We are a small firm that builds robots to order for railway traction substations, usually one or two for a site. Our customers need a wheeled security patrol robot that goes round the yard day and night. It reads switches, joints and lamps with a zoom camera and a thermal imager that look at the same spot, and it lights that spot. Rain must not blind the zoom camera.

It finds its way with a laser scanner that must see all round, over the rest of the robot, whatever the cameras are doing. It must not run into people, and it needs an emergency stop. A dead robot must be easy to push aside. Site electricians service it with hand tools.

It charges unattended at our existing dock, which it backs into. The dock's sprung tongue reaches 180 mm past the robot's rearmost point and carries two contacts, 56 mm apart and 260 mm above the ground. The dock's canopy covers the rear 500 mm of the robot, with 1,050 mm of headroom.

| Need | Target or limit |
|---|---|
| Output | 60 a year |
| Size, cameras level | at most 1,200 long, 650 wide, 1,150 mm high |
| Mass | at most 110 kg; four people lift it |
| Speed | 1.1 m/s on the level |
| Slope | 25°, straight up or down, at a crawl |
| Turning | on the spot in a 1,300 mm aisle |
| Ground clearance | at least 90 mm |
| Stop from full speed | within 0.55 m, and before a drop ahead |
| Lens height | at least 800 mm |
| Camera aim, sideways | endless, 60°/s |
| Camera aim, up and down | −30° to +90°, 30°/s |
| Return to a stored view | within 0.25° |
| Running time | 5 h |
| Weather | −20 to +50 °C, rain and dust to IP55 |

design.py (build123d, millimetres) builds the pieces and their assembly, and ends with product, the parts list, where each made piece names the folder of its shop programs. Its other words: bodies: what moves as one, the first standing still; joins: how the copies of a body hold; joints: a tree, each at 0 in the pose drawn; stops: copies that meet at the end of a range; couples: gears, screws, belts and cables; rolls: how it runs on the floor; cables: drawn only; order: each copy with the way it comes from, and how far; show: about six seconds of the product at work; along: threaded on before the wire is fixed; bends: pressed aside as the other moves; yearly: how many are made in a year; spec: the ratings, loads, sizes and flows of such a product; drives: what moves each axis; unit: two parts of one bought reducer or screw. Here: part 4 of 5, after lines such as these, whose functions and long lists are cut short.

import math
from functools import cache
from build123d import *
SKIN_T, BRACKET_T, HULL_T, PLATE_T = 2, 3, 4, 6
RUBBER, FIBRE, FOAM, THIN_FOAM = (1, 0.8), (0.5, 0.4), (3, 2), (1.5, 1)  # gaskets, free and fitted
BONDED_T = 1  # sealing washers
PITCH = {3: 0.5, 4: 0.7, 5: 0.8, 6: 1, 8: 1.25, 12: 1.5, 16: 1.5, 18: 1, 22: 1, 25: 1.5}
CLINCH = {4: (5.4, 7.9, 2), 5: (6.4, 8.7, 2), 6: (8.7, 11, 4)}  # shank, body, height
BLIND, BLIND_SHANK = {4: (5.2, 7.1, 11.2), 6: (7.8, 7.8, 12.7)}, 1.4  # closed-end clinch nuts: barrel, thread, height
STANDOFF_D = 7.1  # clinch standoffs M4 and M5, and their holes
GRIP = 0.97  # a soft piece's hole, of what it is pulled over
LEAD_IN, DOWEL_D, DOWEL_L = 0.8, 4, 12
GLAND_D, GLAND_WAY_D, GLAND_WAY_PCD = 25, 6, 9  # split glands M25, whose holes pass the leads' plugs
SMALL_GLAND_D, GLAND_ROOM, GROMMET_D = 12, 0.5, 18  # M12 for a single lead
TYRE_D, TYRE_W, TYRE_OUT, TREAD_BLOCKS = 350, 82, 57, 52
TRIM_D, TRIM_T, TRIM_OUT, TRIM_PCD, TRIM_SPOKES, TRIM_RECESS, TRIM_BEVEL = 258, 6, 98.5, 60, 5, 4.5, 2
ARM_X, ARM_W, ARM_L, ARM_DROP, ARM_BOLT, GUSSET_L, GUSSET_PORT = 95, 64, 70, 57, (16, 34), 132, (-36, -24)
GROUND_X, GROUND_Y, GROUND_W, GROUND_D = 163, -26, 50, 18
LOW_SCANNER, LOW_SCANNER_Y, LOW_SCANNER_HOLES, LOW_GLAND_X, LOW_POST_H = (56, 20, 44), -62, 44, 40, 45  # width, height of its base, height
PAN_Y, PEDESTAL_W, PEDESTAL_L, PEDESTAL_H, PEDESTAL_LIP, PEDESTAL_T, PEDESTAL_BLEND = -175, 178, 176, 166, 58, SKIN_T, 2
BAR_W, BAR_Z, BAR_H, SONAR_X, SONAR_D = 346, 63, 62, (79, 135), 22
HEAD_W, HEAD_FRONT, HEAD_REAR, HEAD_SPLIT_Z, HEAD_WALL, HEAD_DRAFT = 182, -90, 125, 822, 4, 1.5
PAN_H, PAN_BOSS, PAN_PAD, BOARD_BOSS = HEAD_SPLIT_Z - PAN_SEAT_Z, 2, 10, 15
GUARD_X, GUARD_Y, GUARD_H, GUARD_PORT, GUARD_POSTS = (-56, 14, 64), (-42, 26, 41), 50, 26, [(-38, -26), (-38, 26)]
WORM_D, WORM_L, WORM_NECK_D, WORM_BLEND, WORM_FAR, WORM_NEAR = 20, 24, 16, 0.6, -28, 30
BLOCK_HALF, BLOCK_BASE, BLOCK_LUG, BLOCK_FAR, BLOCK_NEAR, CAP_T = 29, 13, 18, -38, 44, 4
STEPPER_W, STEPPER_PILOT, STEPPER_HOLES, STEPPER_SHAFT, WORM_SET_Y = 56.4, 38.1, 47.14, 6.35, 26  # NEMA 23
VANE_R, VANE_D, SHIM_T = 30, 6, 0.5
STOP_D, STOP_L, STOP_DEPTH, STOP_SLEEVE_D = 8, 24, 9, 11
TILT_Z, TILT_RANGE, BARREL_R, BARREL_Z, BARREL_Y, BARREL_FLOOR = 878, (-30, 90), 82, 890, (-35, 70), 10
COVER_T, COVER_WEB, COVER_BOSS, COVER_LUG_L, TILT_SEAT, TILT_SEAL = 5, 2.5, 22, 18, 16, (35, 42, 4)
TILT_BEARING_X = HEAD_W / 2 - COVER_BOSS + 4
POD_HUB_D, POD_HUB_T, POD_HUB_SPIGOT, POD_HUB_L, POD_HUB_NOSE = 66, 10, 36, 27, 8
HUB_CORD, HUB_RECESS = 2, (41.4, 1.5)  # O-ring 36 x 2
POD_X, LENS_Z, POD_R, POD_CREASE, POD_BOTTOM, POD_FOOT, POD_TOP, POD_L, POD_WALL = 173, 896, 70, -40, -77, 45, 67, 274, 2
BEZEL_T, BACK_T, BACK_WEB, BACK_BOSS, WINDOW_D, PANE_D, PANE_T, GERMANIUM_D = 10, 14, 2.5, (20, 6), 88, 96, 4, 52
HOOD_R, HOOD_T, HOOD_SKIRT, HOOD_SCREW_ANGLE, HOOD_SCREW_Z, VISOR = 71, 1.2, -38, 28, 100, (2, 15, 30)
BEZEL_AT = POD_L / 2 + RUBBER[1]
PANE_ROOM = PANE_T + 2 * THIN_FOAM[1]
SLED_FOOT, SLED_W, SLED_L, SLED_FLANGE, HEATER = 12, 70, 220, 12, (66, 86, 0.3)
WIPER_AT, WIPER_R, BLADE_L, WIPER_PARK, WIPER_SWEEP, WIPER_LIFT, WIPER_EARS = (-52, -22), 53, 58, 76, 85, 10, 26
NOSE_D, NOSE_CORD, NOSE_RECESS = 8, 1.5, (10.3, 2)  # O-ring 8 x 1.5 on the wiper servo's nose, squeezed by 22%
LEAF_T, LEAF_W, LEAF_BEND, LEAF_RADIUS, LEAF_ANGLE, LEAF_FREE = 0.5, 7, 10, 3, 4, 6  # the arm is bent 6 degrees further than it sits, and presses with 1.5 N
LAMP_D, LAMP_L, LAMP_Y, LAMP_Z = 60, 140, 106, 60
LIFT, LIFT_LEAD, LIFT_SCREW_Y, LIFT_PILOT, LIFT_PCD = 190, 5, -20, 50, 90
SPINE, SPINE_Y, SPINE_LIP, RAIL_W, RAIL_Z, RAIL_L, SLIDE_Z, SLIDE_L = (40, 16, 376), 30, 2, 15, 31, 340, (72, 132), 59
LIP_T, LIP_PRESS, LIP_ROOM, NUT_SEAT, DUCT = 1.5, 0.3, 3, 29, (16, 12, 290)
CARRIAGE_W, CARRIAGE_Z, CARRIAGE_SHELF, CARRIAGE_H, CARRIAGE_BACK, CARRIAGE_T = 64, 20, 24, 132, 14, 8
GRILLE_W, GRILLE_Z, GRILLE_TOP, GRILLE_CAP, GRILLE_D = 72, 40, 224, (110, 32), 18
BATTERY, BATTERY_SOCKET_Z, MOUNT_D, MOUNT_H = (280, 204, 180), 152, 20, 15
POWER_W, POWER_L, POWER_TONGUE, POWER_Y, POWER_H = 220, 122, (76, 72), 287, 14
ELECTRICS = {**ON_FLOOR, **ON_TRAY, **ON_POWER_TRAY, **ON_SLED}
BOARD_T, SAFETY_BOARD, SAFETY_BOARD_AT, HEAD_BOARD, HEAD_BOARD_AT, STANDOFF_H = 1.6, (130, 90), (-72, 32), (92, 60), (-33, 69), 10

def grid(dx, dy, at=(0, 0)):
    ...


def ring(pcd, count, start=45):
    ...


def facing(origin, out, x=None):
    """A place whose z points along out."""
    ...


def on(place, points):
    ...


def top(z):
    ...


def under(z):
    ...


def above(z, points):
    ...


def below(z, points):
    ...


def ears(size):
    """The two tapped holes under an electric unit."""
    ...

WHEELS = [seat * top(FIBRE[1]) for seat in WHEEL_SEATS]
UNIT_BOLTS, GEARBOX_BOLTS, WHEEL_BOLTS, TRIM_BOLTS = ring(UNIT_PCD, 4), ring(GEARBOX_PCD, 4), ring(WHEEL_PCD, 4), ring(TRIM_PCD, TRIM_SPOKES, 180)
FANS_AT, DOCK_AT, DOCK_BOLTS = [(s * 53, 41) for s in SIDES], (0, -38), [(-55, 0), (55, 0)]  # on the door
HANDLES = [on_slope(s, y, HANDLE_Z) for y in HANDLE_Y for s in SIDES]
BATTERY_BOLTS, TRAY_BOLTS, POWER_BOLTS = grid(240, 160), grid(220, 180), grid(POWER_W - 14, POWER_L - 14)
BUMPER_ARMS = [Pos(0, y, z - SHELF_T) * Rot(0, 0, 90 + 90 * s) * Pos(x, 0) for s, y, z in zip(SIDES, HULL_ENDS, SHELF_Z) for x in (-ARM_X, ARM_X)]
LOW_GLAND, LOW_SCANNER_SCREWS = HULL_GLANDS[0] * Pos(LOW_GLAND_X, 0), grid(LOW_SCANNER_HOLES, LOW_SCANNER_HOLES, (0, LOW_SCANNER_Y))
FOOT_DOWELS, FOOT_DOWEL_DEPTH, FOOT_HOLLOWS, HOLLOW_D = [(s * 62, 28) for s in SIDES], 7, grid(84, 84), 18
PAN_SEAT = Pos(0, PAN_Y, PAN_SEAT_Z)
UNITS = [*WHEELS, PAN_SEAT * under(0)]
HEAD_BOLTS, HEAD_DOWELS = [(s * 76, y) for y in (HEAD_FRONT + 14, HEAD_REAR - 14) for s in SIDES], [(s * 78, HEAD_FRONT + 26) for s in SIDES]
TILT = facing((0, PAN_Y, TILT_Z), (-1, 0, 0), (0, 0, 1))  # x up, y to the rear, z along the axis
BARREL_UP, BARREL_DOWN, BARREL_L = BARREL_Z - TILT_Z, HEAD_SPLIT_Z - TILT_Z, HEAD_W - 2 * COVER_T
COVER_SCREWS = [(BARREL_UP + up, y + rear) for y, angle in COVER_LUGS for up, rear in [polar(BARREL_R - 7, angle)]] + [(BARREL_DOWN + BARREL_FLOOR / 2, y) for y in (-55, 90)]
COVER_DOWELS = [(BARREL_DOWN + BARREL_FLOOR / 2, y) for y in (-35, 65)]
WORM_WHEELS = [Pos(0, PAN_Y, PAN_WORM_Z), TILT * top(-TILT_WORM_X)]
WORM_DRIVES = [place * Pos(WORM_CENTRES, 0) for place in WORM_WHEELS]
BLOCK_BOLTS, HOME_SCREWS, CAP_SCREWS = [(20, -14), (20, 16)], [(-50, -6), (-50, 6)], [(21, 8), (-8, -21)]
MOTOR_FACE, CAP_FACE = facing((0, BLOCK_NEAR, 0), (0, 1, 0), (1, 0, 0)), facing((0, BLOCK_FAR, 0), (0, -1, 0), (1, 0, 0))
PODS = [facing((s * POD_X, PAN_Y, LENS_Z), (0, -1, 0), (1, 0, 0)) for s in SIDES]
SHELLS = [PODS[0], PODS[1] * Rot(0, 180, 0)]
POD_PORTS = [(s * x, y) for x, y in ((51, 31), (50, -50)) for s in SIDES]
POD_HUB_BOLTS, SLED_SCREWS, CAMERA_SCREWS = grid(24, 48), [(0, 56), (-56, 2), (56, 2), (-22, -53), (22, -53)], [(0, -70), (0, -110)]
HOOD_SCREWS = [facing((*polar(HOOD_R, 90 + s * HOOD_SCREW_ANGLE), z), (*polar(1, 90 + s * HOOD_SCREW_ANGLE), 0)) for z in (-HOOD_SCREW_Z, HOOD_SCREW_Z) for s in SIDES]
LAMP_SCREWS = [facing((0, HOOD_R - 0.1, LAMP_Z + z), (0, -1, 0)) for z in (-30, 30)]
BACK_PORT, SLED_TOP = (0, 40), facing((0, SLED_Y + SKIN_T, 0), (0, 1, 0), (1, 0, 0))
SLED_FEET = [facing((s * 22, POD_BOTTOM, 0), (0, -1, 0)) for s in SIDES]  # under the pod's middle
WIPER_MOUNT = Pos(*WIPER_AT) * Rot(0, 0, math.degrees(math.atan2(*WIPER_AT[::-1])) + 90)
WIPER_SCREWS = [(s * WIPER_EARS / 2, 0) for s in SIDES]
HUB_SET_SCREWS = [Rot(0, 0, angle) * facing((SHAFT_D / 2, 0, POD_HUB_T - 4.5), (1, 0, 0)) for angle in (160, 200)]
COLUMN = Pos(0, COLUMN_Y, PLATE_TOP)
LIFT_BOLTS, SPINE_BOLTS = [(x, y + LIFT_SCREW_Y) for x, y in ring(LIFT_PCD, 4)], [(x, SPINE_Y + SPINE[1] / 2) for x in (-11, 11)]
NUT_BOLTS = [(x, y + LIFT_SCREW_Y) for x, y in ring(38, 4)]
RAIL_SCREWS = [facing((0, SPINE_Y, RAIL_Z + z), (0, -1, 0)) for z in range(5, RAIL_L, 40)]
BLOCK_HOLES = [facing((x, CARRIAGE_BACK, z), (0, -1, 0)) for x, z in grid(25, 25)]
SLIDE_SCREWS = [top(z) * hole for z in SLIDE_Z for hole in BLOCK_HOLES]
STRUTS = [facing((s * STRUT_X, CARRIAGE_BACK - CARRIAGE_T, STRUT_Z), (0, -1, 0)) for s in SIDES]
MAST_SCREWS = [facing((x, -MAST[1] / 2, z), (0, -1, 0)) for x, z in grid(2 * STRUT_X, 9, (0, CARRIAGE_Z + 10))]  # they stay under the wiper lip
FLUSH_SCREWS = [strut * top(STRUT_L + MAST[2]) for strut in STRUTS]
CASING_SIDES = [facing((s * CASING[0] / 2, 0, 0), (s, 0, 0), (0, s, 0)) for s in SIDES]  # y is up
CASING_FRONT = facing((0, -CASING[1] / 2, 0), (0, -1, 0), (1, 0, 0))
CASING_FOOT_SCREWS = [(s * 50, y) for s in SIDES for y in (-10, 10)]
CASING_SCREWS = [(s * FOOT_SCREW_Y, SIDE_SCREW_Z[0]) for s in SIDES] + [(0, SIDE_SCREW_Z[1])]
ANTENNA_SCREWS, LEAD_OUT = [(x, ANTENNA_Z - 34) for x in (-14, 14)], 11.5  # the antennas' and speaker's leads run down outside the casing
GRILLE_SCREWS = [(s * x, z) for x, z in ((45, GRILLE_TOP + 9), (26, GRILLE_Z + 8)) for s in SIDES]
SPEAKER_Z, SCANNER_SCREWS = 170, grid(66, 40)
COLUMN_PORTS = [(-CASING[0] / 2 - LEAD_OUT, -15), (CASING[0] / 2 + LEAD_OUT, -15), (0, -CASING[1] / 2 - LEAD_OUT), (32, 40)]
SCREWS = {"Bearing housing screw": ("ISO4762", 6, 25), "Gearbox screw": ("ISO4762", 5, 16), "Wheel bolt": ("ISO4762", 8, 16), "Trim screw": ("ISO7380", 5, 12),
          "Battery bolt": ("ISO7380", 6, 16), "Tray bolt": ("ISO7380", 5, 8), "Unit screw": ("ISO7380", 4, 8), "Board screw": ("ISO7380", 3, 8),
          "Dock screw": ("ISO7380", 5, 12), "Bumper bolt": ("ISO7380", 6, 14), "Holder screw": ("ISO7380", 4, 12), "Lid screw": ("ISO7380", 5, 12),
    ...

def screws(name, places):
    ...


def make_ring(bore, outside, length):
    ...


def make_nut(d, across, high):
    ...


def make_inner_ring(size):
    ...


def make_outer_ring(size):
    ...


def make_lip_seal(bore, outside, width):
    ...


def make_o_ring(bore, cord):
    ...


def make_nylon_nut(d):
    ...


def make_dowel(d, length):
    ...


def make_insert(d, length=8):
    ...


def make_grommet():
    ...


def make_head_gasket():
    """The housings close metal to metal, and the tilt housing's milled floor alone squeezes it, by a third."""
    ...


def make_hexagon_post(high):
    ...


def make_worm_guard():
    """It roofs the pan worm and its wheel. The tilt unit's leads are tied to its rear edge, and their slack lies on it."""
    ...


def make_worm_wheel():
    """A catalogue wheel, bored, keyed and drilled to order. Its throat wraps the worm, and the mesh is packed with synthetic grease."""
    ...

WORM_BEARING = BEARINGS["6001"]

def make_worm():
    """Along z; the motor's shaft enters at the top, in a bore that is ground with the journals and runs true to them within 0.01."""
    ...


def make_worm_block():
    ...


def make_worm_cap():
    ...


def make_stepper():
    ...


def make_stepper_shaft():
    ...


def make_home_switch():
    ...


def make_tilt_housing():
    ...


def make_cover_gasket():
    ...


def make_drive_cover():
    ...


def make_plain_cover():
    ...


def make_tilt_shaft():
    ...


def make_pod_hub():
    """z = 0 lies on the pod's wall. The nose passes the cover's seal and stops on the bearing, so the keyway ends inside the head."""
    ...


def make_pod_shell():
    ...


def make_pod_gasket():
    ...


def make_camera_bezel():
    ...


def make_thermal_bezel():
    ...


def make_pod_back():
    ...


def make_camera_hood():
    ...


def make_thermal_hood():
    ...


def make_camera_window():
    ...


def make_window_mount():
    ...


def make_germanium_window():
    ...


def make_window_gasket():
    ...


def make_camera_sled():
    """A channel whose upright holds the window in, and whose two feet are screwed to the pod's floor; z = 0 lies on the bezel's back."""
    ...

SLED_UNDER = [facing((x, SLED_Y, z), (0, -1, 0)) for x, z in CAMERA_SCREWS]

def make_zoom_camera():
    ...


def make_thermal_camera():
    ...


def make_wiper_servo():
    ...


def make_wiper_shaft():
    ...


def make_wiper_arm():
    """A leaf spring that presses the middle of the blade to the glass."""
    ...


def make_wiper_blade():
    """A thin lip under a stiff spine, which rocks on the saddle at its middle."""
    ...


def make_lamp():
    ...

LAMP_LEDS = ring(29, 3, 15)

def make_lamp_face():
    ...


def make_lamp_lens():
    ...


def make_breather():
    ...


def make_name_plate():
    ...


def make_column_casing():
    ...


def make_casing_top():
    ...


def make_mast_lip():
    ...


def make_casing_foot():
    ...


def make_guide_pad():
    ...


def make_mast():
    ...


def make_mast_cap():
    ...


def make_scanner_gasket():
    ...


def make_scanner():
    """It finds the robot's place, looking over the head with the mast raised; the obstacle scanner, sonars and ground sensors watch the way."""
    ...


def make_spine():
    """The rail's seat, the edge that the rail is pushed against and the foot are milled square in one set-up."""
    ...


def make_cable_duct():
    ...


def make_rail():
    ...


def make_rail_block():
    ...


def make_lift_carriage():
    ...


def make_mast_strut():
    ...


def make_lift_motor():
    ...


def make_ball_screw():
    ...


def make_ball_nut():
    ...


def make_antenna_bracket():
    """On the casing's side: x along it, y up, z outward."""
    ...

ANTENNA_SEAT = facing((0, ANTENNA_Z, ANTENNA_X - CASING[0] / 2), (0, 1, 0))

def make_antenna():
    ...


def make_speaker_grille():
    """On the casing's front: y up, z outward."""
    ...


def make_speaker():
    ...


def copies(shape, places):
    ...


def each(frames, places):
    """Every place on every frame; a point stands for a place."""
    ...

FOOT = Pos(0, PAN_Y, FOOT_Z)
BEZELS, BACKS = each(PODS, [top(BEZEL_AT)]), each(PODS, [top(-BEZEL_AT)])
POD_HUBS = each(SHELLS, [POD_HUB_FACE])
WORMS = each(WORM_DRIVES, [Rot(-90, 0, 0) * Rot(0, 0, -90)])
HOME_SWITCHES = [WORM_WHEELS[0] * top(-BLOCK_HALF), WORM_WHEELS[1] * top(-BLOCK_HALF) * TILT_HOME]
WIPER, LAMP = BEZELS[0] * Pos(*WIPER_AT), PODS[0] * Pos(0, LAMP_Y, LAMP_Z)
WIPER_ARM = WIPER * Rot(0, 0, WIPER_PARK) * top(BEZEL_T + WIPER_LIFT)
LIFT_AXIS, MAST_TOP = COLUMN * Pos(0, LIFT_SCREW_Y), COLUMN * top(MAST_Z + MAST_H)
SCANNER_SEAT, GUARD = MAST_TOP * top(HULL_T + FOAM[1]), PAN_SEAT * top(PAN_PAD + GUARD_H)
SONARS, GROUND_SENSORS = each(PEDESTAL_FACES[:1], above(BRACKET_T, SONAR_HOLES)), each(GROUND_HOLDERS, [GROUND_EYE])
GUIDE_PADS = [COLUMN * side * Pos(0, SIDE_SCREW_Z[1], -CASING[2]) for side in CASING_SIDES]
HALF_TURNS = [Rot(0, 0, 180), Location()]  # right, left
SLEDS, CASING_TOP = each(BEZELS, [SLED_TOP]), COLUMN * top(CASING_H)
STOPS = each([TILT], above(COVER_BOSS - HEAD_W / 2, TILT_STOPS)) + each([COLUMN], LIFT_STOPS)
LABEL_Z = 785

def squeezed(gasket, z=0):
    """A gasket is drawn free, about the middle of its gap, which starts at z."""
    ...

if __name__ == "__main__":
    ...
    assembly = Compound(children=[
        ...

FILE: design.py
        PAN_SEAT * top(PAN_H - FOAM[1]) * make_head_gasket(),  # Head gasket-1
        *copies(make_hexagon_post(GUARD_H), each([PAN_SEAT], above(PAN_PAD, GUARD_POSTS))),  # Guard post
        GUARD * make_worm_guard(),  # Worm guard-1
        *screws("Guard screw", each([GUARD], above(SKIN_T, GUARD_POSTS))),  # Guard screw, thread lock
        *screws("Head bolt", each([PAN_SEAT], below(PAN_H - 61, HEAD_BOLTS))),  # Head bolt, thread lock
        *copies(make_worm_wheel(), WORM_WHEELS),  # Worm wheel
        *copies(make_dowel(VANE_D, 24), each(WORM_WHEELS, [(-VANE_R, 0, -19)])),  # Home pin
        *copies(make_home_switch(), HOME_SWITCHES),  # Home switch
        *screws("Home switch screw", each(HOME_SWITCHES, above(3, HOME_SCREWS))),  # Home switch screw, thread lock
        *copies(make_worm(), WORMS),  # Worm
        *copies(make_inner_ring("6001"), each(WORMS, [top(WORM_FAR - WORM_BEARING[2]), top(WORM_NEAR)])),  # Worm bearing inner ring
        *copies(make_outer_ring("6001"), each(WORMS, [top(WORM_FAR - WORM_BEARING[2]), top(WORM_NEAR)])),  # Worm bearing outer ring
        *screws("Worm set screw", each(WORMS, [facing((STEPPER_SHAFT / 2 + 4.5, 0, WORM_SET_Y), (1, 0, 0))])),  # Worm set screw, thread lock
        *copies(make_worm_block(), WORM_DRIVES),  # Worm block
        *screws("Worm block screw", each(WORM_DRIVES, above(BLOCK_BASE - BLOCK_HALF, BLOCK_BOLTS))),  # Worm block screw, thread lock
        *copies(make_ring(22, WORM_BEARING[1] - 0.1, SHIM_T), each(WORMS, [top(WORM_FAR - WORM_BEARING[2] - SHIM_T)])),  # Worm shim
        *copies(make_worm_cap(), each(WORM_DRIVES, [CAP_FACE])),  # Worm cap
        *screws("Worm cap screw", each(each(WORM_DRIVES, [CAP_FACE]), above(CAP_T, CAP_SCREWS))),  # Worm cap screw, thread lock
        *copies(make_stepper(), each(WORM_DRIVES, [MOTOR_FACE])),  # Stepper motor
        *copies(make_stepper_shaft(), each(WORMS, [top(BLOCK_NEAR)])),  # Stepper shaft
        *screws("Stepper screw", each(each(WORM_DRIVES, [MOTOR_FACE]), above(5, grid(STEPPER_HOLES, STEPPER_HOLES)))),  # Stepper screw, thread lock

        TILT * make_tilt_housing(),  # Tilt housing-1
        TILT * top(-HEAD_W / 2) * make_drive_cover(),  # Drive cover-1
        TILT * top(HEAD_W / 2) * make_plain_cover(),  # Plain cover-1
        *screws("Cover screw", each([TILT], below(-HEAD_W / 2, COVER_SCREWS) + above(HEAD_W / 2, COVER_SCREWS))),  # Cover screw, thread lock
        *copies(make_cover_gasket(), each([TILT], [squeezed(THIN_FOAM, -BARREL_L / 2), squeezed(THIN_FOAM, BARREL_L / 2 - THIN_FOAM[1])])),  # Cover gasket
        *copies(make_dowel(DOWEL_D, DOWEL_L), each([TILT], below(8 - BARREL_L / 2, COVER_DOWELS) + above(BARREL_L / 2 - 8, COVER_DOWELS))
                + each([PAN_SEAT], above(PAN_H - 7, HEAD_DOWELS)) + each([FOOT], above(-PLATE_T, FOOT_DOWELS))),  # Dowel
        *copies(make_inner_ring("6005"), each([TILT], [under(-TILT_BEARING_X), top(TILT_BEARING_X)])),  # Tilt bearing inner ring
        *copies(make_outer_ring("6005"), each([TILT], [under(-TILT_BEARING_X), top(TILT_BEARING_X)])),  # Tilt bearing outer ring
        *copies(make_lip_seal(*TILT_SEAL), each([TILT], [under(-TILT_BEARING_X - 12.5), top(TILT_BEARING_X + 12.5)])),  # Tilt seal
        *copies(make_dowel(STOP_D, STOP_L), each(STOPS, [top(-STOP_DEPTH)])),  # Stop pin
        *copies(make_ring(GRIP * STOP_D, STOP_SLEEVE_D, STOP_L - STOP_DEPTH - 1), STOPS),  # Stop buffer
        TILT * make_tilt_shaft(),  # Tilt shaft-1
        *copies(make_name_plate(), [Pos(0, PAN_Y + HEAD_FRONT, HEAD_SPLIT_Z) * Rot(90 + HEAD_DRAFT, 0, 0) * Pos(0, LABEL_Z - HEAD_SPLIT_Z), *each(PODS, [facing((-HOOD_R - HOOD_T, -20, 96), (-1, 0, 0), (0, 0, 1))])]),  # Name plate

        *copies(make_pod_shell(), SHELLS),  # Pod shell
        *copies(make_pod_hub(), POD_HUBS),  # Pod hub
        *copies(make_o_ring(POD_HUB_SPIGOT, HUB_CORD), each(POD_HUBS, [top(-HUB_RECESS[1] / 2)])),  # Hub O-ring
        *screws("Pod hub screw", each(POD_HUBS, above(POD_HUB_T - 4.5, POD_HUB_BOLTS))),  # Pod hub screw, thread lock
        *screws("Hub set screw", each(POD_HUBS, [place * top(16) for place in HUB_SET_SCREWS])),  # Hub set screw, thread lock
        *copies(make_pod_gasket(), each(PODS, [squeezed(RUBBER, POD_L / 2), squeezed(RUBBER, -BEZEL_AT)])),  # Pod gasket
        BEZELS[0] * make_camera_bezel(),  # Camera bezel-1
        BEZELS[1] * make_thermal_bezel(),  # Thermal bezel-1
        *screws("Bezel screw", each(BEZELS, above(BEZEL_T - 4.5, POD_PORTS))),  # Bezel screw, thread lock
        *copies(make_pod_back(), BACKS),  # Pod back
        *screws("Back screw", each(BACKS, below(-5.5, POD_PORTS))),  # Back screw, thread lock
        BACKS[1] * Pos(*BACK_PORT) * under(-BACK_T) * make_breather(),  # Breather vent-1
        *copies(make_window_gasket(), each(BEZELS, [squeezed(THIN_FOAM), squeezed(THIN_FOAM, PANE_ROOM - THIN_FOAM[1])])),  # Window gasket
        BEZELS[0] * top(THIN_FOAM[1]) * make_camera_window(),  # Camera window-1
        BEZELS[1] * top(THIN_FOAM[1]) * make_window_mount(),  # Window mount-1
        BEZELS[1] * top(BEZEL_T - 2) * make_germanium_window(),  # Germanium window-1
        *copies(make_camera_sled(), BEZELS),  # Camera sled
        *screws("Sled screw", each(BEZELS, below(-SKIN_T, SLED_SCREWS))),  # Sled screw, thread lock
        *copies(make_ring(4, STANDOFF_D, SLED_FOOT), each(PODS, [foot * under(-POD_WALL) for foot in SLED_FEET])),  # Sled foot
        *screws("Sled foot screw", each(PODS, [foot * top(BONDED_T) for foot in SLED_FEET])),  # Sled foot screw, thread lock
        *copies(make_ring(*HEATER), each(BEZELS, [top(THIN_FOAM[1] - HEATER[2])])),  # Window heater
        BEZELS[0] * make_zoom_camera(),  # Zoom camera-1
        BEZELS[1] * make_thermal_camera(),  # Thermal camera-1
        *screws("Camera screw", each(BEZELS, SLED_UNDER)),  # Camera screw, thread lock
        PODS[0] * make_camera_hood(),  # Camera hood-1
        PODS[1] * make_thermal_hood(),  # Thermal hood-1
        *screws("Hood screw", each(PODS, [place * top(HOOD_T) for place in HOOD_SCREWS])),  # Hood screw, thread lock
        BEZELS[0] * WIPER_MOUNT * make_wiper_servo(),  # Wiper servo-1
        WIPER * top(NOSE_RECESS[1] / 2) * make_o_ring(NOSE_D, NOSE_CORD),  # Wiper O-ring-1
        *screws("Servo screw", each([BEZELS[0] * WIPER_MOUNT], below(-2, WIPER_SCREWS))),  # Servo screw, thread lock
        WIPER * Rot(0, 0, WIPER_PARK) * make_wiper_shaft(),  # Wiper shaft-1
        WIPER_ARM * make_wiper_arm(),  # Wiper arm-1
        WIPER_ARM * make_wiper_blade(),  # Wiper blade-1
        WIPER_ARM * top(LEAF_T) * make_ring(4.3, 12, 1),  # Wiper washer-1
        WIPER_ARM * top(LEAF_T + 1) * make_nut(3, 5.5, 2.4),  # Wiper nut, thread lock-1
        LAMP * make_lamp(),  # Lamp-1
        LAMP * top(LAMP_L / 2 - 4) * make_lamp_face(),  # Lamp face-1
        *copies(make_lamp_lens(), each([LAMP], above(LAMP_L / 2 - 4, LAMP_LEDS))),  # Lamp lens
        *screws("Lamp screw", each(PODS[:1], LAMP_SCREWS)),  # Lamp screw, thread lock

        COLUMN * make_column_casing(),  # Column casing-1
        CASING_TOP * make_casing_top(),  # Casing top-1
        CASING_TOP * top(BRACKET_T) * make_mast_lip(),  # Mast lip-1
        *copies(make_casing_foot(), each([COLUMN], HALF_TURNS)),  # Casing foot
        *screws("Casing foot screw", each([COLUMN], above(BRACKET_T, CASING_FOOT_SCREWS))),  # Casing foot screw, thread lock
        *screws("Casing screw", each(each([COLUMN], CASING_SIDES), CASING_SCREWS)),  # Casing screw, thread lock
        *copies(make_guide_pad(), GUIDE_PADS),  # Guide pad
        *copies(make_insert(5, 5), GUIDE_PADS),  # Pad insert
        *copies(make_grommet(), on(COLUMN, COLUMN_PORTS) + each(BUMPER_ARMS[:2], [Plane.YZ.location * Pos(*GUSSET_PORT, HULL_T / 2)])),  # Grommet
        *copies(make_antenna_bracket(), each([COLUMN], CASING_SIDES)),  # Antenna bracket
        *screws("Antenna bracket screw", each(each([COLUMN], CASING_SIDES), above(4, ANTENNA_SCREWS))),  # Antenna bracket screw, thread lock
        *copies(make_insert(8), each(each([COLUMN], CASING_SIDES), [ANTENNA_SEAT])),  # Antenna insert
        *copies(make_antenna(), each(each([COLUMN], CASING_SIDES), [ANTENNA_SEAT])),  # Antenna
        COLUMN * CASING_FRONT * make_speaker_grille(),  # Speaker grille-1
        COLUMN * CASING_FRONT * Pos(0, SPEAKER_Z, GRILLE_D - 3) * make_speaker(),  # Loudspeaker-1
        *screws("Grille screw", each([COLUMN * CASING_FRONT], above(5, GRILLE_SCREWS))),  # Grille screw, thread lock
        LIFT_AXIS * make_lift_motor(),  # Lift motor-1
        LIFT_AXIS * make_ball_screw(),  # Ball screw-1
        LIFT_AXIS * make_ball_nut(),  # Ball nut-1
        *screws("Lift motor screw", on(COLUMN, LIFT_BOLTS)),  # Lift motor screw, thread lock
        COLUMN * make_spine(),  # Rail spine-1
        COLUMN * make_cable_duct(),  # Cable duct-1
        *screws("Spine screw", each([COLUMN], below(-PLATE_T, SPINE_BOLTS))),  # Spine screw, thread lock
        COLUMN * make_rail(),  # Profile rail-1
        *copies(make_rail_block(), each([COLUMN], [top(z) for z in SLIDE_Z])),  # Rail block
        *screws("Rail screw", each([COLUMN], [place * top(5.5) for place in RAIL_SCREWS])),  # Rail screw, thread lock
        COLUMN * make_lift_carriage(),  # Lift carriage-1
        *screws("Slide screw", each([COLUMN], [place * top(CARRIAGE_T) for place in SLIDE_SCREWS])),  # Slide screw, thread lock
        *screws("Ball nut screw", each([COLUMN], above(CARRIAGE_Z + CARRIAGE_SHELF, NUT_BOLTS))),  # Ball nut screw
        *copies(make_nylon_nut(5), each([COLUMN], below(CARRIAGE_Z - 10, NUT_BOLTS))),  # Flange nut
        *copies(make_mast_strut(), each([COLUMN], STRUTS)),  # Mast strut
        *screws("Strut screw", each([COLUMN], [place * under(-CARRIAGE_T) for place in STRUTS])),  # Strut screw, thread lock
        COLUMN * make_mast(),  # Mast-1
        *screws("Mast screw", each([COLUMN], MAST_SCREWS)),  # Mast screw, thread lock
        *screws("Flush screw", each([COLUMN], FLUSH_SCREWS)),  # Flush screw, thread lock
        MAST_TOP * make_mast_cap(),  # Mast cap-1
        MAST_TOP * squeezed(FOAM, HULL_T) * make_scanner_gasket(),  # Scanner gasket-1
        SCANNER_SEAT * make_scanner(),  # Laser scanner-1
        *screws("Scanner screw", each([SCANNER_SEAT], above(4 + BONDED_T, SCANNER_SCREWS))),  # Scanner screw, thread lock
    ])


# The product
def made(material, finish, *names):
    return {name: {"folder": name.lower().replace(" ", "_"), "material": material, "finish": finish} for name in names}


def bought(what, finish, grams=None, *threads, **more):
    return {"bought": what, "finish": finish, **({"grams": grams} if grams else {}), **({"threads": [t for group in threads for t in group]} if threads else {}), **more}


def thread(male, d, places, length, pitch=None):
    """Threads that run in from each place, against its z."""
    return [{"male": male, "d": d, "pitch": pitch or PITCH[d], "from": xyz(p), "to": xyz(p * top(-length))} for p in places]


def xyz(place):
    return [round(v, 3) + 0.0 for v in place.position]


def way(place, local=(0, 0, 1)):
    return [round(v, 4) + 0.0 for v in (place * Pos(*local)).position - place.position]


# Screws and plain steel nuts are set with medium thread lock, which also seals the holes that are tapped through; two kinds of screw have nylon nuts instead.
LOCKED = {*SCREWS, "Axle nut", "Lock nut", "Wiper nut"} - {"Fan screw", "Ball nut screw"}


def full(name):
    return name + ", thread lock" * (name in LOCKED)


def n(name, *numbers):
    return [f"{full(name)}-{k}" for k in numbers or (1,)]


def span(name, first, last):
    return n(name, *range(first, last + 1))


def batch(name, k, count):
    """The k-th set of count copies, from 0."""
    return span(name, k * count + 1, (k + 1) * count)


def one(*names, k=0):
    return [f"{full(name)}-{k + 1}" for name in names]


def put(names, side=None, travel=40, **more):
    return {"put": names, **({"from": side, "travel": travel} if side else {}), **more}


def group(name, steps, side, travel=40, **more):
    return [{"group": name, "steps": steps}, put(["@" + name], side, travel, **more)]


def back(v):
    return [-c + 0.0 for c in v]


def times(v, k):
    return [c * k + 0.0 for c in v]


UP, DOWN, LEFT, RIGHT, FRONT, REAR = [0, 0, 1], [0, 0, -1], [1, 0, 0], [-1, 0, 0], [0, -1, 0], [0, 1, 0]
BLACK, ORANGE, GREY, BRIGHT = "#17181b paint", "#f26f28 paint", "#c4c6bf paint", "aluminium"
SHEET, BAR, PROFILE, CAST, STEEL_SHEET = "aluminium 5052-H32", "aluminium 6061-T6", "aluminium 6063-T6", "aluminium A356", "galvanised steel DX51D"
WHEEL_JOINTS = ["front right wheel", "front left wheel", "rear right wheel", "rear left wheel"]
GEAR_MOTOR = "servo gear motor 36 V 400 W 3000 rpm with encoder, 1.2 N m spring brake and 50:1 right-angle planetary gearbox"
STEPPER = "NEMA 23 stepper motor 24 V 2 A 1.2 N m with encoder"
LIFT_DRIVE = "flat servo motor 36 V 100 W with absolute encoder, 0.5 N m brake, shaft seal and ball screw 16 x 5"
WHEEL, SONAR, LAMP_UNIT = "pneumatic wheel 3.00-8 on an aluminium rim", "ultrasonic sensor M22 24 V 0.3 W, RS-485", "LED spot lamp 24 V 9 W"
SLIP_RING, WIPER_SERVO, RAIL = "capsule slip ring 22 mm, 24 ways, with Ethernet", "wiper servo 24 V 2 W with potentiometer and shaft seal", "profile rail MGN15 with two blocks MGN15H"
DOCK_UNIT, STOP_UNIT = "charging contact block 48 V 20 A", "emergency stop button 22 mm, two break contacts, IP65"


def unit(kind, what, finish, grams):
    return bought(what, finish, grams, thread(False, 4, below(0, ears(ELECTRICS[kind][0])), 8))


pieces = {
    **made(SHEET, BLACK, "Hull front", "Hull rear", "Hull rim", "Hull lid", "Hatch", "Rear door", "Handle stay", "Bumper shelf", "Edge carrier", "Bumper arm", "Bumper gusset", "Knob bracket",
           "Casing top", "Mast cap", "Camera sled"),
    **made(STEEL_SHEET, BLACK, "Hull floor"),
    **made(SHEET, ORANGE, "Front deck", "Middle deck", "Rear deck"),
    **made(SHEET, GREY, "Pedestal leg", "Pedestal side", "Pedestal front", "Pedestal back", "Camera hood", "Thermal hood"),
    **made(SHEET, BRIGHT, "Electronics tray", "Power tray", "Casing foot", "Worm guard"),
    **made(BAR, BRIGHT, "Front plate", "Rear plate", "Post", "Drive flange", "Worm block", "Worm cap", "Pod hub", "Rail spine", "Lift carriage", "Mast strut"),
    **made(BAR, "#d9dce0 paint", "Wheel trim"),
    **made("aluminium 7075-T6", BRIGHT, "Wheel hub", "Tilt shaft"),
    **made(BAR, GREY, "Neck plate", "Pan foot", "Drive cover", "Plain cover", "Camera bezel", "Thermal bezel", "Pod back"),
    **made(BAR, BLACK, "Bearing housing", "Window mount"),
    **made(CAST, GREY, "Pan housing", "Tilt housing"),
    **made(PROFILE, GREY, "Pod shell"),
    **made(PROFILE, BLACK, "Column casing", "Mast"),
    **made("steel C45", "zinc steel", "Axle"),
    **made("stainless steel 303", "stainless steel", "Spacer sleeve", "Pan shaft"),
    **made("alloy steel 42CrMo4", "steel", "Worm"),
    **made("stainless steel 304", "chrome", "Handle"),
    **made("stainless spring steel 301", "blackened steel", "Wiper arm"),
    **made("stainless steel 304", "#85807e paint", "Name plate"),
    **made("rubber EPDM", "black rubber", "Pod gasket", "Vent gasket", "Mast lip"),
    **made("foam", "black foam", "Rim gasket", "Hatch gasket", "Door gasket", "Dock gasket", "Window gasket", "Head gasket", "Cover gasket", "Scanner gasket"),  # closed-cell EPDM sponge
    **made("rubber NBR", "black rubber", "Flange gasket"),  # soft NBR-bound fibre sheet
    **made("acetal (POM)", "black plastic", "Guide pad"),
    **made("PA12", BLACK, "Antenna bracket", "Speaker grille"),
    **made("acetal (POM)", "#1f6fb5 plastic", "Ground sensor holder"),
    **made("FR4", "green plastic", "Safety board", "Head board"),
    **{name: bought(f"{standard} M{d}x{length}", "stainless steel") for name, (standard, d, length) in SCREWS.items()},
    **{f"{name} bearing {which} ring": bought(f"BEARING {size}", "steel") for name, size in (("Main", 6205), ("Tilt", 6005), ("Worm", 6001)) for which in ("inner", "outer")},
    **{f"Clinch nut M{d}": bought(f"CLINCH M{d}", "stainless steel") for d in CLINCH},
    **{f"Blind nut M{d}": bought(f"closed-end clinch nut M{d}", "stainless steel", 0.5 * d - 0.5, thread(False, d, [under(-BLIND_SHANK)], BLIND[d][1])) for d in BLIND},
    "Fan nut": bought("ISO10511 M4", "stainless steel"), "Flange nut": bought("ISO7040 M5", "stainless steel"),
    "Gasket spacer": bought("spacer washer 5.3 x 10 x 2", "stainless steel", 0.9), "Worm shim": bought("shim DIN 988 22 x 28, chosen for 0.02 of end play", "steel", 0.9),
    "Bonded seal M5": bought("bonded seal washer 5.7 x 10 x 1 with NBR lip", "stainless steel", 0.3), "Bonded seal M6": bought("bonded seal washer 6.7 x 11 x 1 with NBR lip", "stainless steel", 0.4),
    "Bonded seal M4": bought("bonded seal washer 4.5 x 8 x 1 with NBR lip", "stainless steel", 0.2), "Wiper washer": bought("large washer ISO 7093 4.3 x 12 x 1", "stainless steel", 0.8),
    "Hub O-ring": bought(f"ORING {POD_HUB_SPIGOT}x{HUB_CORD}", "black rubber", material="rubber NBR"),
    "Wiper O-ring": bought(f"ORING {NOSE_D}x{NOSE_CORD}", "black rubber", material="rubber EPDM"),
    "Guard post": bought(f"hexagon spacer M4 x {GUARD_H}, male and female", BRIGHT, 6, thread(True, 4, [top(0)], 8), thread(False, 4, [top(GUARD_H)], 10), material=BAR),
    "Scanner post": bought(f"hexagon spacer M4 x {LOW_POST_H}, male and female", "stainless steel", 15, thread(True, 4, [top(0)], 8), thread(False, 4, [top(LOW_POST_H)], 10)),

    "Sled foot": bought(f"STANDOFF M4x{SLED_FOOT}", "stainless steel"), "Blind standoff": bought(f"closed-end clinch standoff M5 x {POWER_H}", "stainless steel", 3, thread(False, 5, [top(POWER_H)], 9)),
    "Rubber mount": bought("rubber mount 20 x 15 with steel end plates, stud and nut M5", "black rubber", 14, thread(True, 5, [top(0)], 8), thread(False, 5, [top(MOUNT_H)], 7)),
    "Drain valve": bought("push-in duckbill drain valve for an 8 mm hole", "black rubber", 0.6, material="rubber EPDM"),
    "Cable duct": bought(f"self-adhesive cable duct 16 x 12 with lid, {DUCT[2]} long", "grey plastic", 22),
    "Heat pad": bought("soft self-adhesive heat-conducting pad 14 x 1.25, 5 W/m K", "grey rubber", 0.6, material="silicone"),
    "Split gland": bought("split cable gland M25 x 1.5, IP65, with an insert for three cables of 2 to 6 mm", "black plastic", 14, thread(True, GLAND_D, [top(0)], 10)),
    "Gland nut": bought("split gland nut M25 x 1.5", "black plastic", 3, thread(False, GLAND_D, [top(5)], 5)),
    "Standoff": bought(f"STANDOFF M3x{STANDOFF_H}", "stainless steel"), "Threaded insert": bought("INSERT M4x8", "brass"), "Antenna insert": bought("INSERT M8x8", "brass"), "Pad insert": bought("INSERT M5x5", "brass"),
    "Grommet": bought("push-in grommet for an 18 mm hole", "black rubber", 1, material="rubber EPDM"), "Vent filter": bought("filter louvre with mat for a 92 mm fan, IP55", "black plastic", 30),
    "Cable gland": bought("GLAND M12", "black plastic"), "Small gland nut": bought("gland nut M12 x 1.5", "brass", 2, thread(False, SMALL_GLAND_D, [top(3)], 3)),
    "Axle washer": bought("heavy washer DIN 7349 17 x 40 x 6", "zinc steel", 48), "Axle nut": bought("ISO4035 M16x1.5", "zinc steel"), "Wiper nut": bought("ISO4032 M3", "stainless steel"),
    "Home pin": bought(f"ISO2338 {VANE_D}x24", "steel"), "Stop pin": bought(f"ISO2338 {STOP_D}x{STOP_L}", "steel"), "Dowel": bought(f"ISO2338 {DOWEL_D}x{DOWEL_L}", "stainless steel"),
    "Circlip": bought("circlip DIN 472 52 x 2", "blackened steel", 8, material="spring steel", flexible=True),
    "Axle seal": bought("shaft seal 32 x 52 x 7", "black rubber", 14, material="rubber NBR"),
    "Pan seal": bought("shaft seal 65 x 80 x 8", "black rubber", 22, material="rubber NBR"),
    "Tilt seal": bought("shaft seal 35 x 42 x 4", "black rubber", 3, material="rubber NBR"),
    "Hub key": bought("parallel key DIN 6885 A 8 x 7 x 20", "steel", 8), "Gearbox key": bought("parallel key DIN 6885 A 6 x 6 x 32", "steel", 9), "Head key": bought("parallel key DIN 6885 A 6 x 6 x 16", "steel", 4),
    "Lock nut": bought("lock nut KM5 M25 x 1.5", "steel", 25, thread(False, 25, [top(7)], 7)),
    "Tyre": bought(WHEEL, "#2c2e33 rubber", 1500, material="rubber NR"),
    "Wheel rim": bought(WHEEL, "dark grey paint", 750, thread(False, 5, above(TRIM_OUT - TYRE_OUT, TRIM_BOLTS), 12), material=BAR),
    "Wheel gear motor": bought(GEAR_MOTOR, "dark grey paint", 3100, thread(False, 5, above(0, GEARBOX_BOLTS), 11)),
    "Gear motor output": bought(GEAR_MOTOR, "steel", 150),
    "Worm wheel": bought("throated worm wheel, module 1.25, 60 teeth, for a one-start worm of 20, tin bronze", "bronze", 450, material="phosphor bronze"),
    "Battery": bought("insulated LiFePO4 battery pack 36 V 60 Ah with protection board, thermistor, 120 W cell heater and CAN; discharge to 60 C, charge to 55 C", "#27508c paint", 19000,
                      thread(False, 6, below(0, BATTERY_BOLTS), 14), thread(False, 5, above(BATTERY[2], TRAY_BOLTS), 10)),
    "Wheel driver": unit("driver", "potted twin servo driver 36 V 2 x 20 A with wired stop, forward and reverse enable inputs, brake outputs and CAN", "dark grey paint", 520),
    "Radio": unit("radio", "wireless bridge 24 V 6 W with three Ethernet ports, two with PoE", "light grey paint", 180),
    "Computer": unit("computer", "fanless industrial computer 24 V 25 W with inertial unit and 3 W audio output", "black paint", 950),
    "Converter": unit("converter", "potted DC converter 36 V to 24 V 10 A", BRIGHT, 260),
    "Slope sensor": unit("slope sensor", "two-axis inclinometer with gyroscope, 0.3 degree, 24 V 0.5 W, RS-485", "black plastic", 70),
    "Main fuse": unit("fuse", "fuse holder with fuse 58 V 80 A", "black plastic", 70),
    "Contactor": unit("contactor", "contactor 48 V 100 A with mirror contact and suppressor, coil 24 V 4 W", "black plastic", 250),
    "Precharge resistor": unit("resistor", "aluminium-clad resistor 47 ohm 50 W", BRIGHT, 35),
    "Fuse block": unit("fuse block", "fuse block 58 V with minus bar and two banks: fuses 40, 40 and 15 A, and 25 and 10 A", "black plastic", 190),
    "Charge diode": unit("diode", "ideal diode module 60 V 30 A", "black plastic", 45),
    "Safety relay": unit("safety relay", "configurable two-channel safety relay 24 V 3 W, to 65 C: stop button with monitored reset, feedback loop, instant and 1 s delayed contacts, and an output for each of two 8k2 edges",
                         "yellow plastic", 220),
    "Pod terminal": unit("pod terminal", "plug-in distribution block 24 V 3 A, four keyed sockets", "black plastic", 18),
    "Network switch": bought("three-port Ethernet switch 2 W, fed by PoE, with two PoE outputs", "black paint", 55),
    "Window heater": bought("self-adhesive foil heater ring 66 x 86, 24 V 5 W, self-limiting at 50 C", "brown plastic", 1),
    "Brake release socket": bought("panel socket 24 V 2 A with screw cap, M22, IP67", "black plastic", 25, thread(True, 22, [top(0)], 12)),
    "Ground sensor": bought("optical time-of-flight sensor M18, 30 to 1000 mm, 24 V 0.5 W, RS-485, IP67", "black plastic", 18, thread(True, GROUND_D, [top(0)], 22)),
    "Obstacle scanner": bought("outdoor laser scanner 180 degrees, 4 m, 20 Hz, with two fields, 24 V 2 W, RS-485, IP65", "black plastic", 130, thread(False, 4, above(0, LOW_SCANNER_SCREWS), 9)),
    "Reset button": bought("push button 22 mm, one make contact, IP65", "black plastic", 25, thread(True, 22, [top(0)], 12)),
    "Lift driver": unit("lift driver", "servo driver 36 V 10 A with wired stop input, brake output and CAN", "dark grey paint", 140),
    "Isolator switch": bought("battery isolator switch 48 V 100 A, M22, IP65", "black plastic", 110, thread(True, 22, [top(0)], 12)),
    "Charging block": bought(DOCK_UNIT, "black plastic", 130, thread(False, 5, below(-THIN_FOAM[1], DOCK_BOLTS), 10)), "Charging contact": bought(DOCK_UNIT, "copper", 80),
    "Safety edge": bought("self-adhesive safety edge switch 34 mm, 8k2", "#1d1f24 rubber", 380, material="rubber EPDM"),
    "Ultrasonic sensor": bought(SONAR, "#1b2f55 plastic", 20, thread(True, SONAR_D, [top(0)], 22)), "Ultrasonic transducer": bought(SONAR, "white plastic", 3),
    "Fan": bought("fan 24 V 6 W 92 x 25, 130 m3/h, 130 Pa", "black plastic", 110),
    "Star knob": bought("star knob 30 mm with stud M6 x 10", "black plastic", 12, thread(True, 6, [top(0)], 10)),
    "Emergency stop button": bought(STOP_UNIT, "red plastic", 50, thread(True, 22, [top(0)], 14)), "Ring nut": bought("ring nut M22 x 1", "black plastic", 3, thread(False, 22, [top(5)], 5)),
    "Slip ring": bought(SLIP_RING, "black plastic", 40), "Slip ring rotor": bought(SLIP_RING, "black plastic", 10),
    "Stepper motor": bought(STEPPER, "blackened steel", 740), "Stepper shaft": bought(STEPPER, "steel", 10),
    "Home switch": bought("slotted optical home switch 3.3 V", "black plastic", 3),
    "Stop buffer": bought("rubber sleeve 11 x 14 for an 8 mm pin", "black rubber", 0.8, material="rubber NBR"),
    "Camera window": bought("stepped glass window 96 mm, coated", "#101517 glass", 150, material="glass"),
    "Germanium window": bought("germanium window 57.6 x 3", "#45434d glass", 42, material="glass"),
    "Zoom camera": bought("1080p camera block with 30x zoom, 6 W, Ethernet with PoE", "black plastic", 380, thread(False, 4, [p * top(-SKIN_T) for p in SLED_UNDER], 8)),
    "Thermal camera": bought("thermal camera 640 x 480, 4 W, Ethernet with PoE", "black paint", 420, thread(False, 4, [p * top(-SKIN_T) for p in SLED_UNDER], 8)),
    "Wiper servo": bought(WIPER_SERVO, "steel", 40), "Wiper shaft": bought(WIPER_SERVO, "stainless steel", 3, thread(True, 3, [top(BEZEL_T + WIPER_LIFT + 5.5)], 4.2)),
    "Wiper blade": bought("wiper blade 58 mm with steel spine, thin lip and rocking saddle", "black rubber", 2, material="rubber EPDM"),
    "Lamp": bought(LAMP_UNIT, BRIGHT, 380, thread(False, 4, [Pos(0, HOOD_T - LAMP_Y, -LAMP_Z) * p for p in LAMP_SCREWS], 8)),
    "Lamp face": bought(LAMP_UNIT, "black plastic", 6), "Lamp lens": bought(LAMP_UNIT, "chrome", 2),
    "Breather vent": bought("membrane breather vent M12 x 1.5", "grey plastic", 4, thread(True, 12, [top(0)], 6)),
    "Antenna": bought("whip antenna with loading coil, stud M8", "dark grey paint", 35, thread(True, 8, [top(0)], 10)),
    "Loudspeaker": bought("waterproof loudspeaker 60 mm 8 ohm 3 W", "black plastic", 35),
    "Lift motor": bought(LIFT_DRIVE, "dark grey paint", 950, thread(False, 5, above(-PLATE_T, ring(LIFT_PCD, 4)), 12)),
    "Ball screw": bought(LIFT_DRIVE, "steel", 430), "Ball nut": bought(LIFT_DRIVE, "steel", 170),
    "Profile rail": bought(RAIL, "steel", 360), "Rail block": bought(RAIL, "steel", 92, thread(False, 3, [p * Rot(180, 0, 0) * top(5) for p in BLOCK_HOLES], 5)),
    "Laser scanner": bought("laser scanner 360 degrees, 4 W, Ethernet with PoE, IP65", "black plastic", 190),
}


def bearing(name, k):
    return one(f"{name} bearing inner ring", f"{name} bearing outer ring", k=k)


def wheel_body(k):
    return [*one("Axle", "Hub key", "Gearbox key", "Wheel hub", "Axle washer", "Axle nut", "Wheel rim", "Tyre", "Wheel trim", "Gear motor output", k=k),
            *batch("Main bearing inner ring", k, 2), *batch("Spacer sleeve", k, 2), *batch("Wheel bolt", k, 4), *batch("Trim screw", k, TRIM_SPOKES)]


def worm_body(k):
    return [*one("Worm", "Worm set screw", "Stepper shaft", k=k), *batch("Worm bearing inner ring", k, 2)]


def all_of(**counts):
    return [copy for name, count in counts.items() for copy in span(name.replace("_", " "), 1, count)]


bodies = {
    "chassis": one("Hull front"),
    **{name: wheel_body(k) for k, name in enumerate(WHEEL_JOINTS)},
    "head": [*one("Bearing housing", "Circlip", "Axle seal", k=4), *batch("Main bearing outer ring", 4, 2), *span("Board screw", 7, 12),
             *one("Network switch", "Pan housing", "Head gasket", "Worm guard", "Tilt housing", "Drive cover", "Plain cover", "Head board", "Slip ring rotor", "Name plate"),
             *all_of(Neck_flange_screw=4, Head_bolt=4, Guard_post=2, Guard_screw=2, Home_switch=2, Home_switch_screw=4, Worm_bearing_outer_ring=4, Worm_block=2, Worm_block_screw=4, Worm_cap=2, Worm_cap_screw=4,
                     Stepper_motor=2, Stepper_screw=8, Cover_screw=12, Dowel=6, Heat_pad=2, Tilt_bearing_outer_ring=2, Tilt_seal=2, Stop_pin=2, Stop_buffer=2, Worm_shim=2, Cover_gasket=2)],
    "pan worm": worm_body(0), "tilt worm": worm_body(1),
    "pods": [*one("Worm wheel", "Home pin", k=1), *n("Head key", 2, 3, 4), *n("Spacer sleeve", 12), *n("Name plate", 2, 3), *one("Cable gland"), *span("Bonded seal M4", 17, 20), *span("Unit screw", 29, 32),
             *one("Tilt shaft", "Camera bezel", "Thermal bezel", "Breather vent", "Camera window", "Window mount", "Germanium window", "Zoom camera", "Thermal camera", "Camera hood", "Thermal hood", "Wiper servo", "Wiper O-ring", "Lamp", "Lamp face"),
             *all_of(Tilt_bearing_inner_ring=2, Pod_shell=2, Pod_hub=2, Pod_hub_screw=8, Hub_set_screw=4, Pod_gasket=4, Bezel_screw=8, Pod_back=2, Back_screw=8, Window_gasket=4, Camera_sled=2, Lamp_lens=3,
                     Sled_screw=10, Camera_screw=4, Hood_screw=8, Lamp_screw=2, Sled_foot=4, Sled_foot_screw=4, Servo_screw=2, Pod_terminal=2, Window_heater=2), *n("Hub O-ring", 1, 2)],
    "wiper": one("Wiper shaft", "Wiper arm", "Wiper blade", "Wiper washer", "Wiper nut"),
    "mast": [*one("Lift carriage", "Ball nut", "Mast", "Mast cap", "Scanner gasket", "Laser scanner"), *span("Gasket spacer", 61, 64), *span("Bonded seal M4", 21, 24),
             *all_of(Rail_block=2, Slide_screw=8, Ball_nut_screw=4, Flange_nut=4, Mast_strut=2, Strut_screw=2, Mast_screw=4, Flush_screw=2, Scanner_screw=4)],
    "lift screw": one("Ball screw"),
}


def joined(how, firsts, seconds):
    """Pairs two lists; a list of one stands for all."""
    count = max(len(firsts), len(seconds))
    return [[firsts[k * len(firsts) // count], seconds[k * len(seconds) // count], how] for k in range(count)]


HULL_HALVES, PEDESTAL_SIDES, PEDESTAL_LEGS = one("Hull front", "Hull rear"), n("Pedestal side", 1, 2), n("Pedestal leg", 1, 2)
joins = [
    # TIG seams
    [*HULL_HALVES, "weld"], *[seam for rim in n("Hull rim", 1, 2) for seam in joined("weld", [rim], HULL_HALVES)], [*one("Mast cap", "Mast"), "weld"],
    *joined("weld", PEDESTAL_LEGS, PEDESTAL_SIDES), *[seam for face in one("Pedestal front", "Pedestal back") for seam in joined("weld", [face], PEDESTAL_SIDES + PEDESTAL_LEGS)],
    *joined("weld", span("Edge carrier", 1, 2), span("Bumper shelf", 1, 2)), *joined("weld", span("Bumper arm", 1, 4), span("Bumper shelf", 1, 2)),
    *joined("weld", span("Bumper gusset", 1, 4), span("Bumper arm", 1, 4)), *joined("weld", span("Bumper gusset", 1, 4), span("Bumper shelf", 1, 2)), [*one("Casing top", "Column casing"), "weld"],
    # Adhesive tape under the edges, name plates, heaters, heat pads, head gasket and duct; elastic adhesive for the rest
    *joined("glue", span("Safety edge", 1, 2), span("Edge carrier", 1, 2)), *joined("glue", span("Name plate", 1, 3), one("Pan housing", "Camera hood", "Thermal hood")),
    [*one("Germanium window", "Window mount"), "glue"], [*one("Wiper blade", "Wiper arm"), "glue"], [*one("Loudspeaker", "Speaker grille"), "glue"], [*one("Mast lip", "Casing top"), "glue"],
    *joined("glue", span("Window heater", 1, 2), one("Camera window", "Window mount")), [*one("Cable duct", "Rail spine"), "glue"], *joined("glue", span("Heat pad", 1, 2) + one("Head gasket"), one("Pan housing")),
    # Clinched into sheet, whose metal flows into each nut's undercut
    *joined("press", span("Blind nut M6", 1, 16), 2 * HULL_HALVES), *joined("press", span("Blind nut M4", 1, 12), one("Hull lid")),
    *joined("press", span("Blind nut M4", 13, 24), one("Hull rear")), *joined("press", span("Blind nut M4", 25, 32), HULL_HALVES),
    *joined("press", span("Clinch nut M4", 1, 8), one("Column casing")), *joined("press", span("Clinch nut M6", 5, 8), n("Knob bracket", 1, 2)), *joined("press", span("Clinch nut M6", 1, 4), one("Neck plate")),
    *joined("press", n("Clinch nut M5", 1, 3, 2, 4), PEDESTAL_SIDES), *joined("press", span("Clinch nut M5", 5, 8), span("Casing foot", 1, 2)),
    *joined("press", span("Standoff", 1, 6), one("Electronics tray")), *joined("press", span("Blind standoff", 1, 4), one("Hull floor")), *joined("press", span("Sled foot", 1, 4), span("Camera sled", 1, 2)),
    # The knurled inserts are melted in, the grommets and drain valves button into their holes, and the buffers are stretched over their pins
    *joined("press", span("Threaded insert", 1, 4), span("Ground sensor holder", 1, 2)), *joined("press", span("Antenna insert", 1, 2), span("Antenna bracket", 1, 2)),
    *joined("press", span("Pad insert", 1, 2), span("Guide pad", 1, 2)), *joined("press", span("Grommet", 1, 4), one("Rear plate")), *joined("press", span("Grommet", 5, 6), span("Bumper gusset", 1, 2)),
    *joined("press", span("Drain valve", 1, 2), one("Hull floor")),
    *joined("press", span("Stop buffer", 1, 4), span("Stop pin", 1, 4)),
    # Bearings, seals and pins
    *joined("press", span("Stop pin", 1, 4), one("Drive cover", "Rail spine")),
    *joined("press", span("Main bearing outer ring", 1, 10), span("Bearing housing", 1, 5)), *joined("press", span("Main bearing inner ring", 1, 8), span("Axle", 1, 4)),
    *joined("press", span("Axle seal", 1, 5), span("Bearing housing", 1, 5)), [*one("Pan seal", "Pan foot"), "press"],
    *joined("press", span("Tilt seal", 1, 2), one("Drive cover", "Plain cover")), *joined("press", span("Tilt bearing outer ring", 1, 2), one("Drive cover", "Plain cover")),
    *joined("press", span("Worm bearing inner ring", 1, 4), span("Worm", 1, 2)), *joined("press", span("Home pin", 1, 2), span("Worm wheel", 1, 2)),
    *joined("press", span("Dowel", 1, 4), one("Tilt housing")), *joined("press", span("Dowel", 5, 8), one("Pan housing", "Neck plate")),
]


def hinge(name, base, moves, place, axis=None, **more):
    return {"name": name, "type": "hinge", "on": base, "moves": moves, "at": xyz(place), "axis": axis or way(place), **more}


joints = [
    *[hinge(name, "chassis", name, place * top(TYRE_OUT), LEFT) for name, place in zip(WHEEL_JOINTS, WHEELS)],
    hinge("pan", "chassis", "head", PAN_SEAT), hinge("tilt", "head", "pods", TILT, range=list(TILT_RANGE)),
    hinge("pan worm", "head", "pan worm", WORMS[0]), hinge("tilt worm", "head", "tilt worm", WORMS[1]),
    hinge("wiper", "pods", "wiper", WIPER, range=[-WIPER_SWEEP, 0]),
    {"name": "lift", "type": "slide", "on": "chassis", "moves": "mast", "at": xyz(LIFT_AXIS), "axis": UP, "range": [0, LIFT]},
    hinge("lift screw", "chassis", "lift screw", LIFT_AXIS),
]


def bearing_unit(k):
    out = way(UNITS[k])
    return [put(one("Bearing housing", k=k)), put(bearing("Main", 2 * k), out, 60), put(one("Spacer sleeve", k=2 * k), out, 50), put(bearing("Main", 2 * k + 1), out, 30),
            put(one("Circlip", k=k), out, 15), put(one("Axle seal", k=k), out, 10)]


def wheel_drive(k):
    out = way(WHEELS[k])
    return [*group(f"axle {k + 1}", [*bearing_unit(k), put(one("Axle", k=k), back(out), 110), put(one("Gearbox key", k=k), UP, 10), put(one("Flange gasket", k=k), back(out), 60)], out, 70),
            *group(f"drive {k + 1}", [put(one("Wheel gear motor", "Gear motor output", k=k)), put(one("Drive flange", k=k), out, 10), put(batch("Gearbox screw", k, 4), out, 30)], None, path=[times(out, -56), times(UP, 330)]),
            put(batch("Bonded seal M6", k, 4), out, 5), put(batch("Bearing housing screw", k, 4), out, 30), put(one("Spacer sleeve", k=2 * k + 1), out, 60), put(one("Hub key", k=k), UP, 10),
            put(one("Wheel hub", k=k), out, 48), put(one("Axle washer", k=k), out, 24), put(one("Axle nut", k=k), out, 15)]


def wheel(k):
    out = way(WHEELS[k])
    return [put(one("Wheel rim", "Tyre", k=k), out, 90), put(batch("Wheel bolt", k, 4), out, 30), put(one("Wheel trim", k=k), out, 20), put(batch("Trim screw", k, TRIM_SPOKES), out, 15)]


def hull_wall(k):
    out = (FRONT, REAR)[k]
    steps = [put([HULL_HALVES[k]]), put(batch("Blind nut M6", k, 4), back(out), 10), put(batch("Blind nut M6", 4 + 2 * k, 2), LEFT, 10), put(batch("Blind nut M6", 5 + 2 * k, 2), RIGHT, 10),
             put(batch("Blind nut M4", 6 + k, 4), RIGHT, 10), *[put(span("Blind nut M4", 13, 24), FRONT, 10)] * k]
    return group(f"hull wall {k + 1}", steps, out, 340)


def bumper(k):
    out = (FRONT, REAR)[k]
    steps = [put(one("Bumper shelf", k=k)), put(one("Edge carrier", k=k), DOWN), put(batch("Bumper arm", k, 2), DOWN), put(batch("Bumper gusset", k, 2), DOWN, 60), put(one("Safety edge", k=k), out)]
    steps += [put(span("Grommet", 5, 6), LEFT, 10)] * (k == 0)
    return [*group(f"bumper {k + 1}", steps, out, 60), put(batch("Bumper bolt", k, 4), out, 20)]


def sonar(k):
    return put(one("Ultrasonic sensor", "Ultrasonic transducer", k=k), way(SONARS[k]), 30)


def ground_sensor(k):
    return group(f"ground sensor {k + 1}", [put(one("Ground sensor holder", k=k)), put(batch("Threaded insert", k, 2), UP, 10), put(one("Ground sensor", k=k), way(GROUND_SENSORS[k]), 30)], DOWN, 30)


def handle(k):
    out = way(HANDLES[k])
    return [put(one("Handle", k=k), out, 20), put(one("Handle stay", k=k), back(out), 10), put(batch("Handle screw", k, 2), back(out), 15)]


def pedestal_side(k):
    return group(f"pedestal side {k + 1}", [put(one("Pedestal side", k=k)), put(n("Clinch nut M5", 1 + k, 3 + k), None, path=[times(DOWN, 5), times((LEFT, RIGHT)[k], 30)])], FRONT, 10)


def worm_drive(k):
    motor, mesh, up = way(WORM_DRIVES[k], (0, 1, 0)), way(WORM_DRIVES[k], (1, 0, 0)), way(WORM_DRIVES[k])
    steps = [put(one("Worm block", k=k)),
             *group(f"worm {k + 1}", [put(one("Worm", k=k)), put(bearing("Worm", 2 * k), back(motor), 12), put(bearing("Worm", 2 * k + 1), motor, 12)], back(motor), 85),
             put(one("Worm shim", k=k), back(motor), 10), put(one("Worm cap", k=k), back(motor), 10), put(batch("Worm cap screw", k, 2), back(motor), 15),
             put(one("Stepper motor", "Stepper shaft", k=k), motor, 25), put(batch("Stepper screw", k, 4), motor, 60), put(one("Worm set screw", k=k), up, 30)]
    return [*group(f"worm drive {k + 1}", steps, None, path=[times(mesh, 4), times(up, 70 + 130 * k)]), put(batch("Worm block screw", k, 2), up, 45)]


def worm_wheel(k, side, travel):
    return group(f"worm wheel {k + 1}", [put(one("Worm wheel", k=k)), put(one("Home pin", k=k), back(way(WORM_WHEELS[k])), 15)], side, travel)


def pod(k):
    """It goes onto the shaft with its back off, so that the leads from the shaft can be plugged to its camera and terminal."""
    inward = way(POD_HUBS[k])
    pane = [put(one("Camera window"), REAR, 15)] if k == 0 else group("thermal window", [put(one("Window mount")), put(one("Germanium window"), REAR, 12)], REAR, 15)
    sled = [put(one("Camera sled", k=k)), put(batch("Sled foot", k, 2), UP, 15), put(one("Pod terminal", k=k), UP, 10), put(batch("Unit screw", 14 + k, 2), DOWN, 12)]
    front = [put(one(("Camera bezel", "Thermal bezel")[k])), put(one("Window gasket", k=2 * k + 1), REAR, 10), *pane, put(one("Window heater", k=k), REAR, 10), put(one("Window gasket", k=2 * k), REAR, 10),
             *group(f"sled {k + 1}", sled, REAR, 10), put(batch("Sled screw", k, len(SLED_SCREWS)), REAR, 12), put(one(("Zoom camera", "Thermal camera")[k]), None, path=[times(REAR, 20), times(UP, 130)]),
             put(batch("Camera screw", k, 2), DOWN, 12)]
    wiper = [put(one("Wiper O-ring"), REAR, 10), put(one("Wiper servo", "Wiper shaft"), REAR, 30), put(n("Servo screw", 1, 2), REAR, 55), *group("wiper arm", [put(one("Wiper arm")), put(one("Wiper blade"), REAR, 10)], FRONT, 15),
             put(one("Wiper washer"), FRONT, 10), put(one("Wiper nut"), FRONT, 10)]
    lamp = [put([*one("Lamp", "Lamp face"), *span("Lamp lens", 1, 3)], UP, 20), put(span("Lamp screw", 1, 2), DOWN, 12)]
    steps = [put(one("Pod shell", k=k)), put(one("Hub O-ring", k=k), inward, 5), put(one("Pod hub", k=k), inward, 25), put(batch("Pod hub screw", k, 4), inward, 20),
             put(one("Pod gasket", k=2 * k), FRONT, 10), *group(f"pod front {k + 1}", front + wiper * (k == 0), FRONT, SLED_L + 10), put(batch("Bezel screw", k, 4), FRONT, 25),
             put(batch("Bonded seal M4", 8 + k, 2), DOWN, 5), put(batch("Sled foot screw", k, 2), DOWN, 15),
             *group(f"hood {k + 1}", [put(one(("Camera hood", "Thermal hood")[k])), put(one("Name plate", k=k + 1), RIGHT, 5), *lamp * (k == 0)], UP, 120),
             *[put(one("Hood screw", k=4 * k + i), way(PODS[k] * place), 12) for i, place in enumerate(HOOD_SCREWS)]]
    return [put(n("Head key", 4 - 2 * k), UP, 8), *group(f"pod {k + 1}", steps, back(inward), 45), *[put(one("Hub set screw", k=2 * k + i), way(POD_HUBS[k] * place), 25) for i, place in enumerate(HUB_SET_SCREWS)],
            put(one("Pod gasket", k=2 * k + 1), REAR, 10), put(one("Pod back", k=k), REAR, 10), put(batch("Back screw", k, 4), REAR, 28), put(one(("Cable gland", "Breather vent")[k]), REAR, 12)]


tilt_drive = [put(one("Drive cover")), put(one("Tilt seal"), RIGHT, 25), put(bearing("Tilt", 0), RIGHT, 20), put(n("Stop pin", 1, 2), RIGHT, 15), put(n("Stop buffer", 1, 2), RIGHT, 20),
              put(one("Home switch", k=1), RIGHT, 10), put(batch("Home switch screw", 1, 2), RIGHT, 12),
              *group("tilt shaft", [put(one("Tilt shaft")), put(n("Head key", 3), UP, 8), *worm_wheel(1, LEFT, 95), put(n("Spacer sleeve", 12), LEFT, 70)], RIGHT, 60), *worm_drive(1)]
# The pods' leads are drawn through the tilt shaft before it goes in. Their other ends hang out of the floor, with the tilt motor's and its switch's.
# With the tilt unit held 100 above the rim, all six are plugged in and tied to the worm guard; their slack settles on the guard in one turn as the unit comes down.
tilt_unit = [put(one("Tilt housing")), put(n("Dowel", 1, 2), LEFT, 10), put(n("Dowel", 3, 4), RIGHT, 10),
             put(n("Cover gasket", 1), LEFT, 10), put(n("Cover gasket", 2), RIGHT, 10), *group("tilt drive", tilt_drive, LEFT, 220), put(batch("Cover screw", 0, 6), LEFT, 15),
             *group("plain cover", [put(one("Plain cover")), put(n("Tilt seal", 2), LEFT, 25), put(bearing("Tilt", 1), LEFT, 20)], RIGHT, 60), put(batch("Cover screw", 1, 6), RIGHT, 15), *pod(0), *pod(1)]
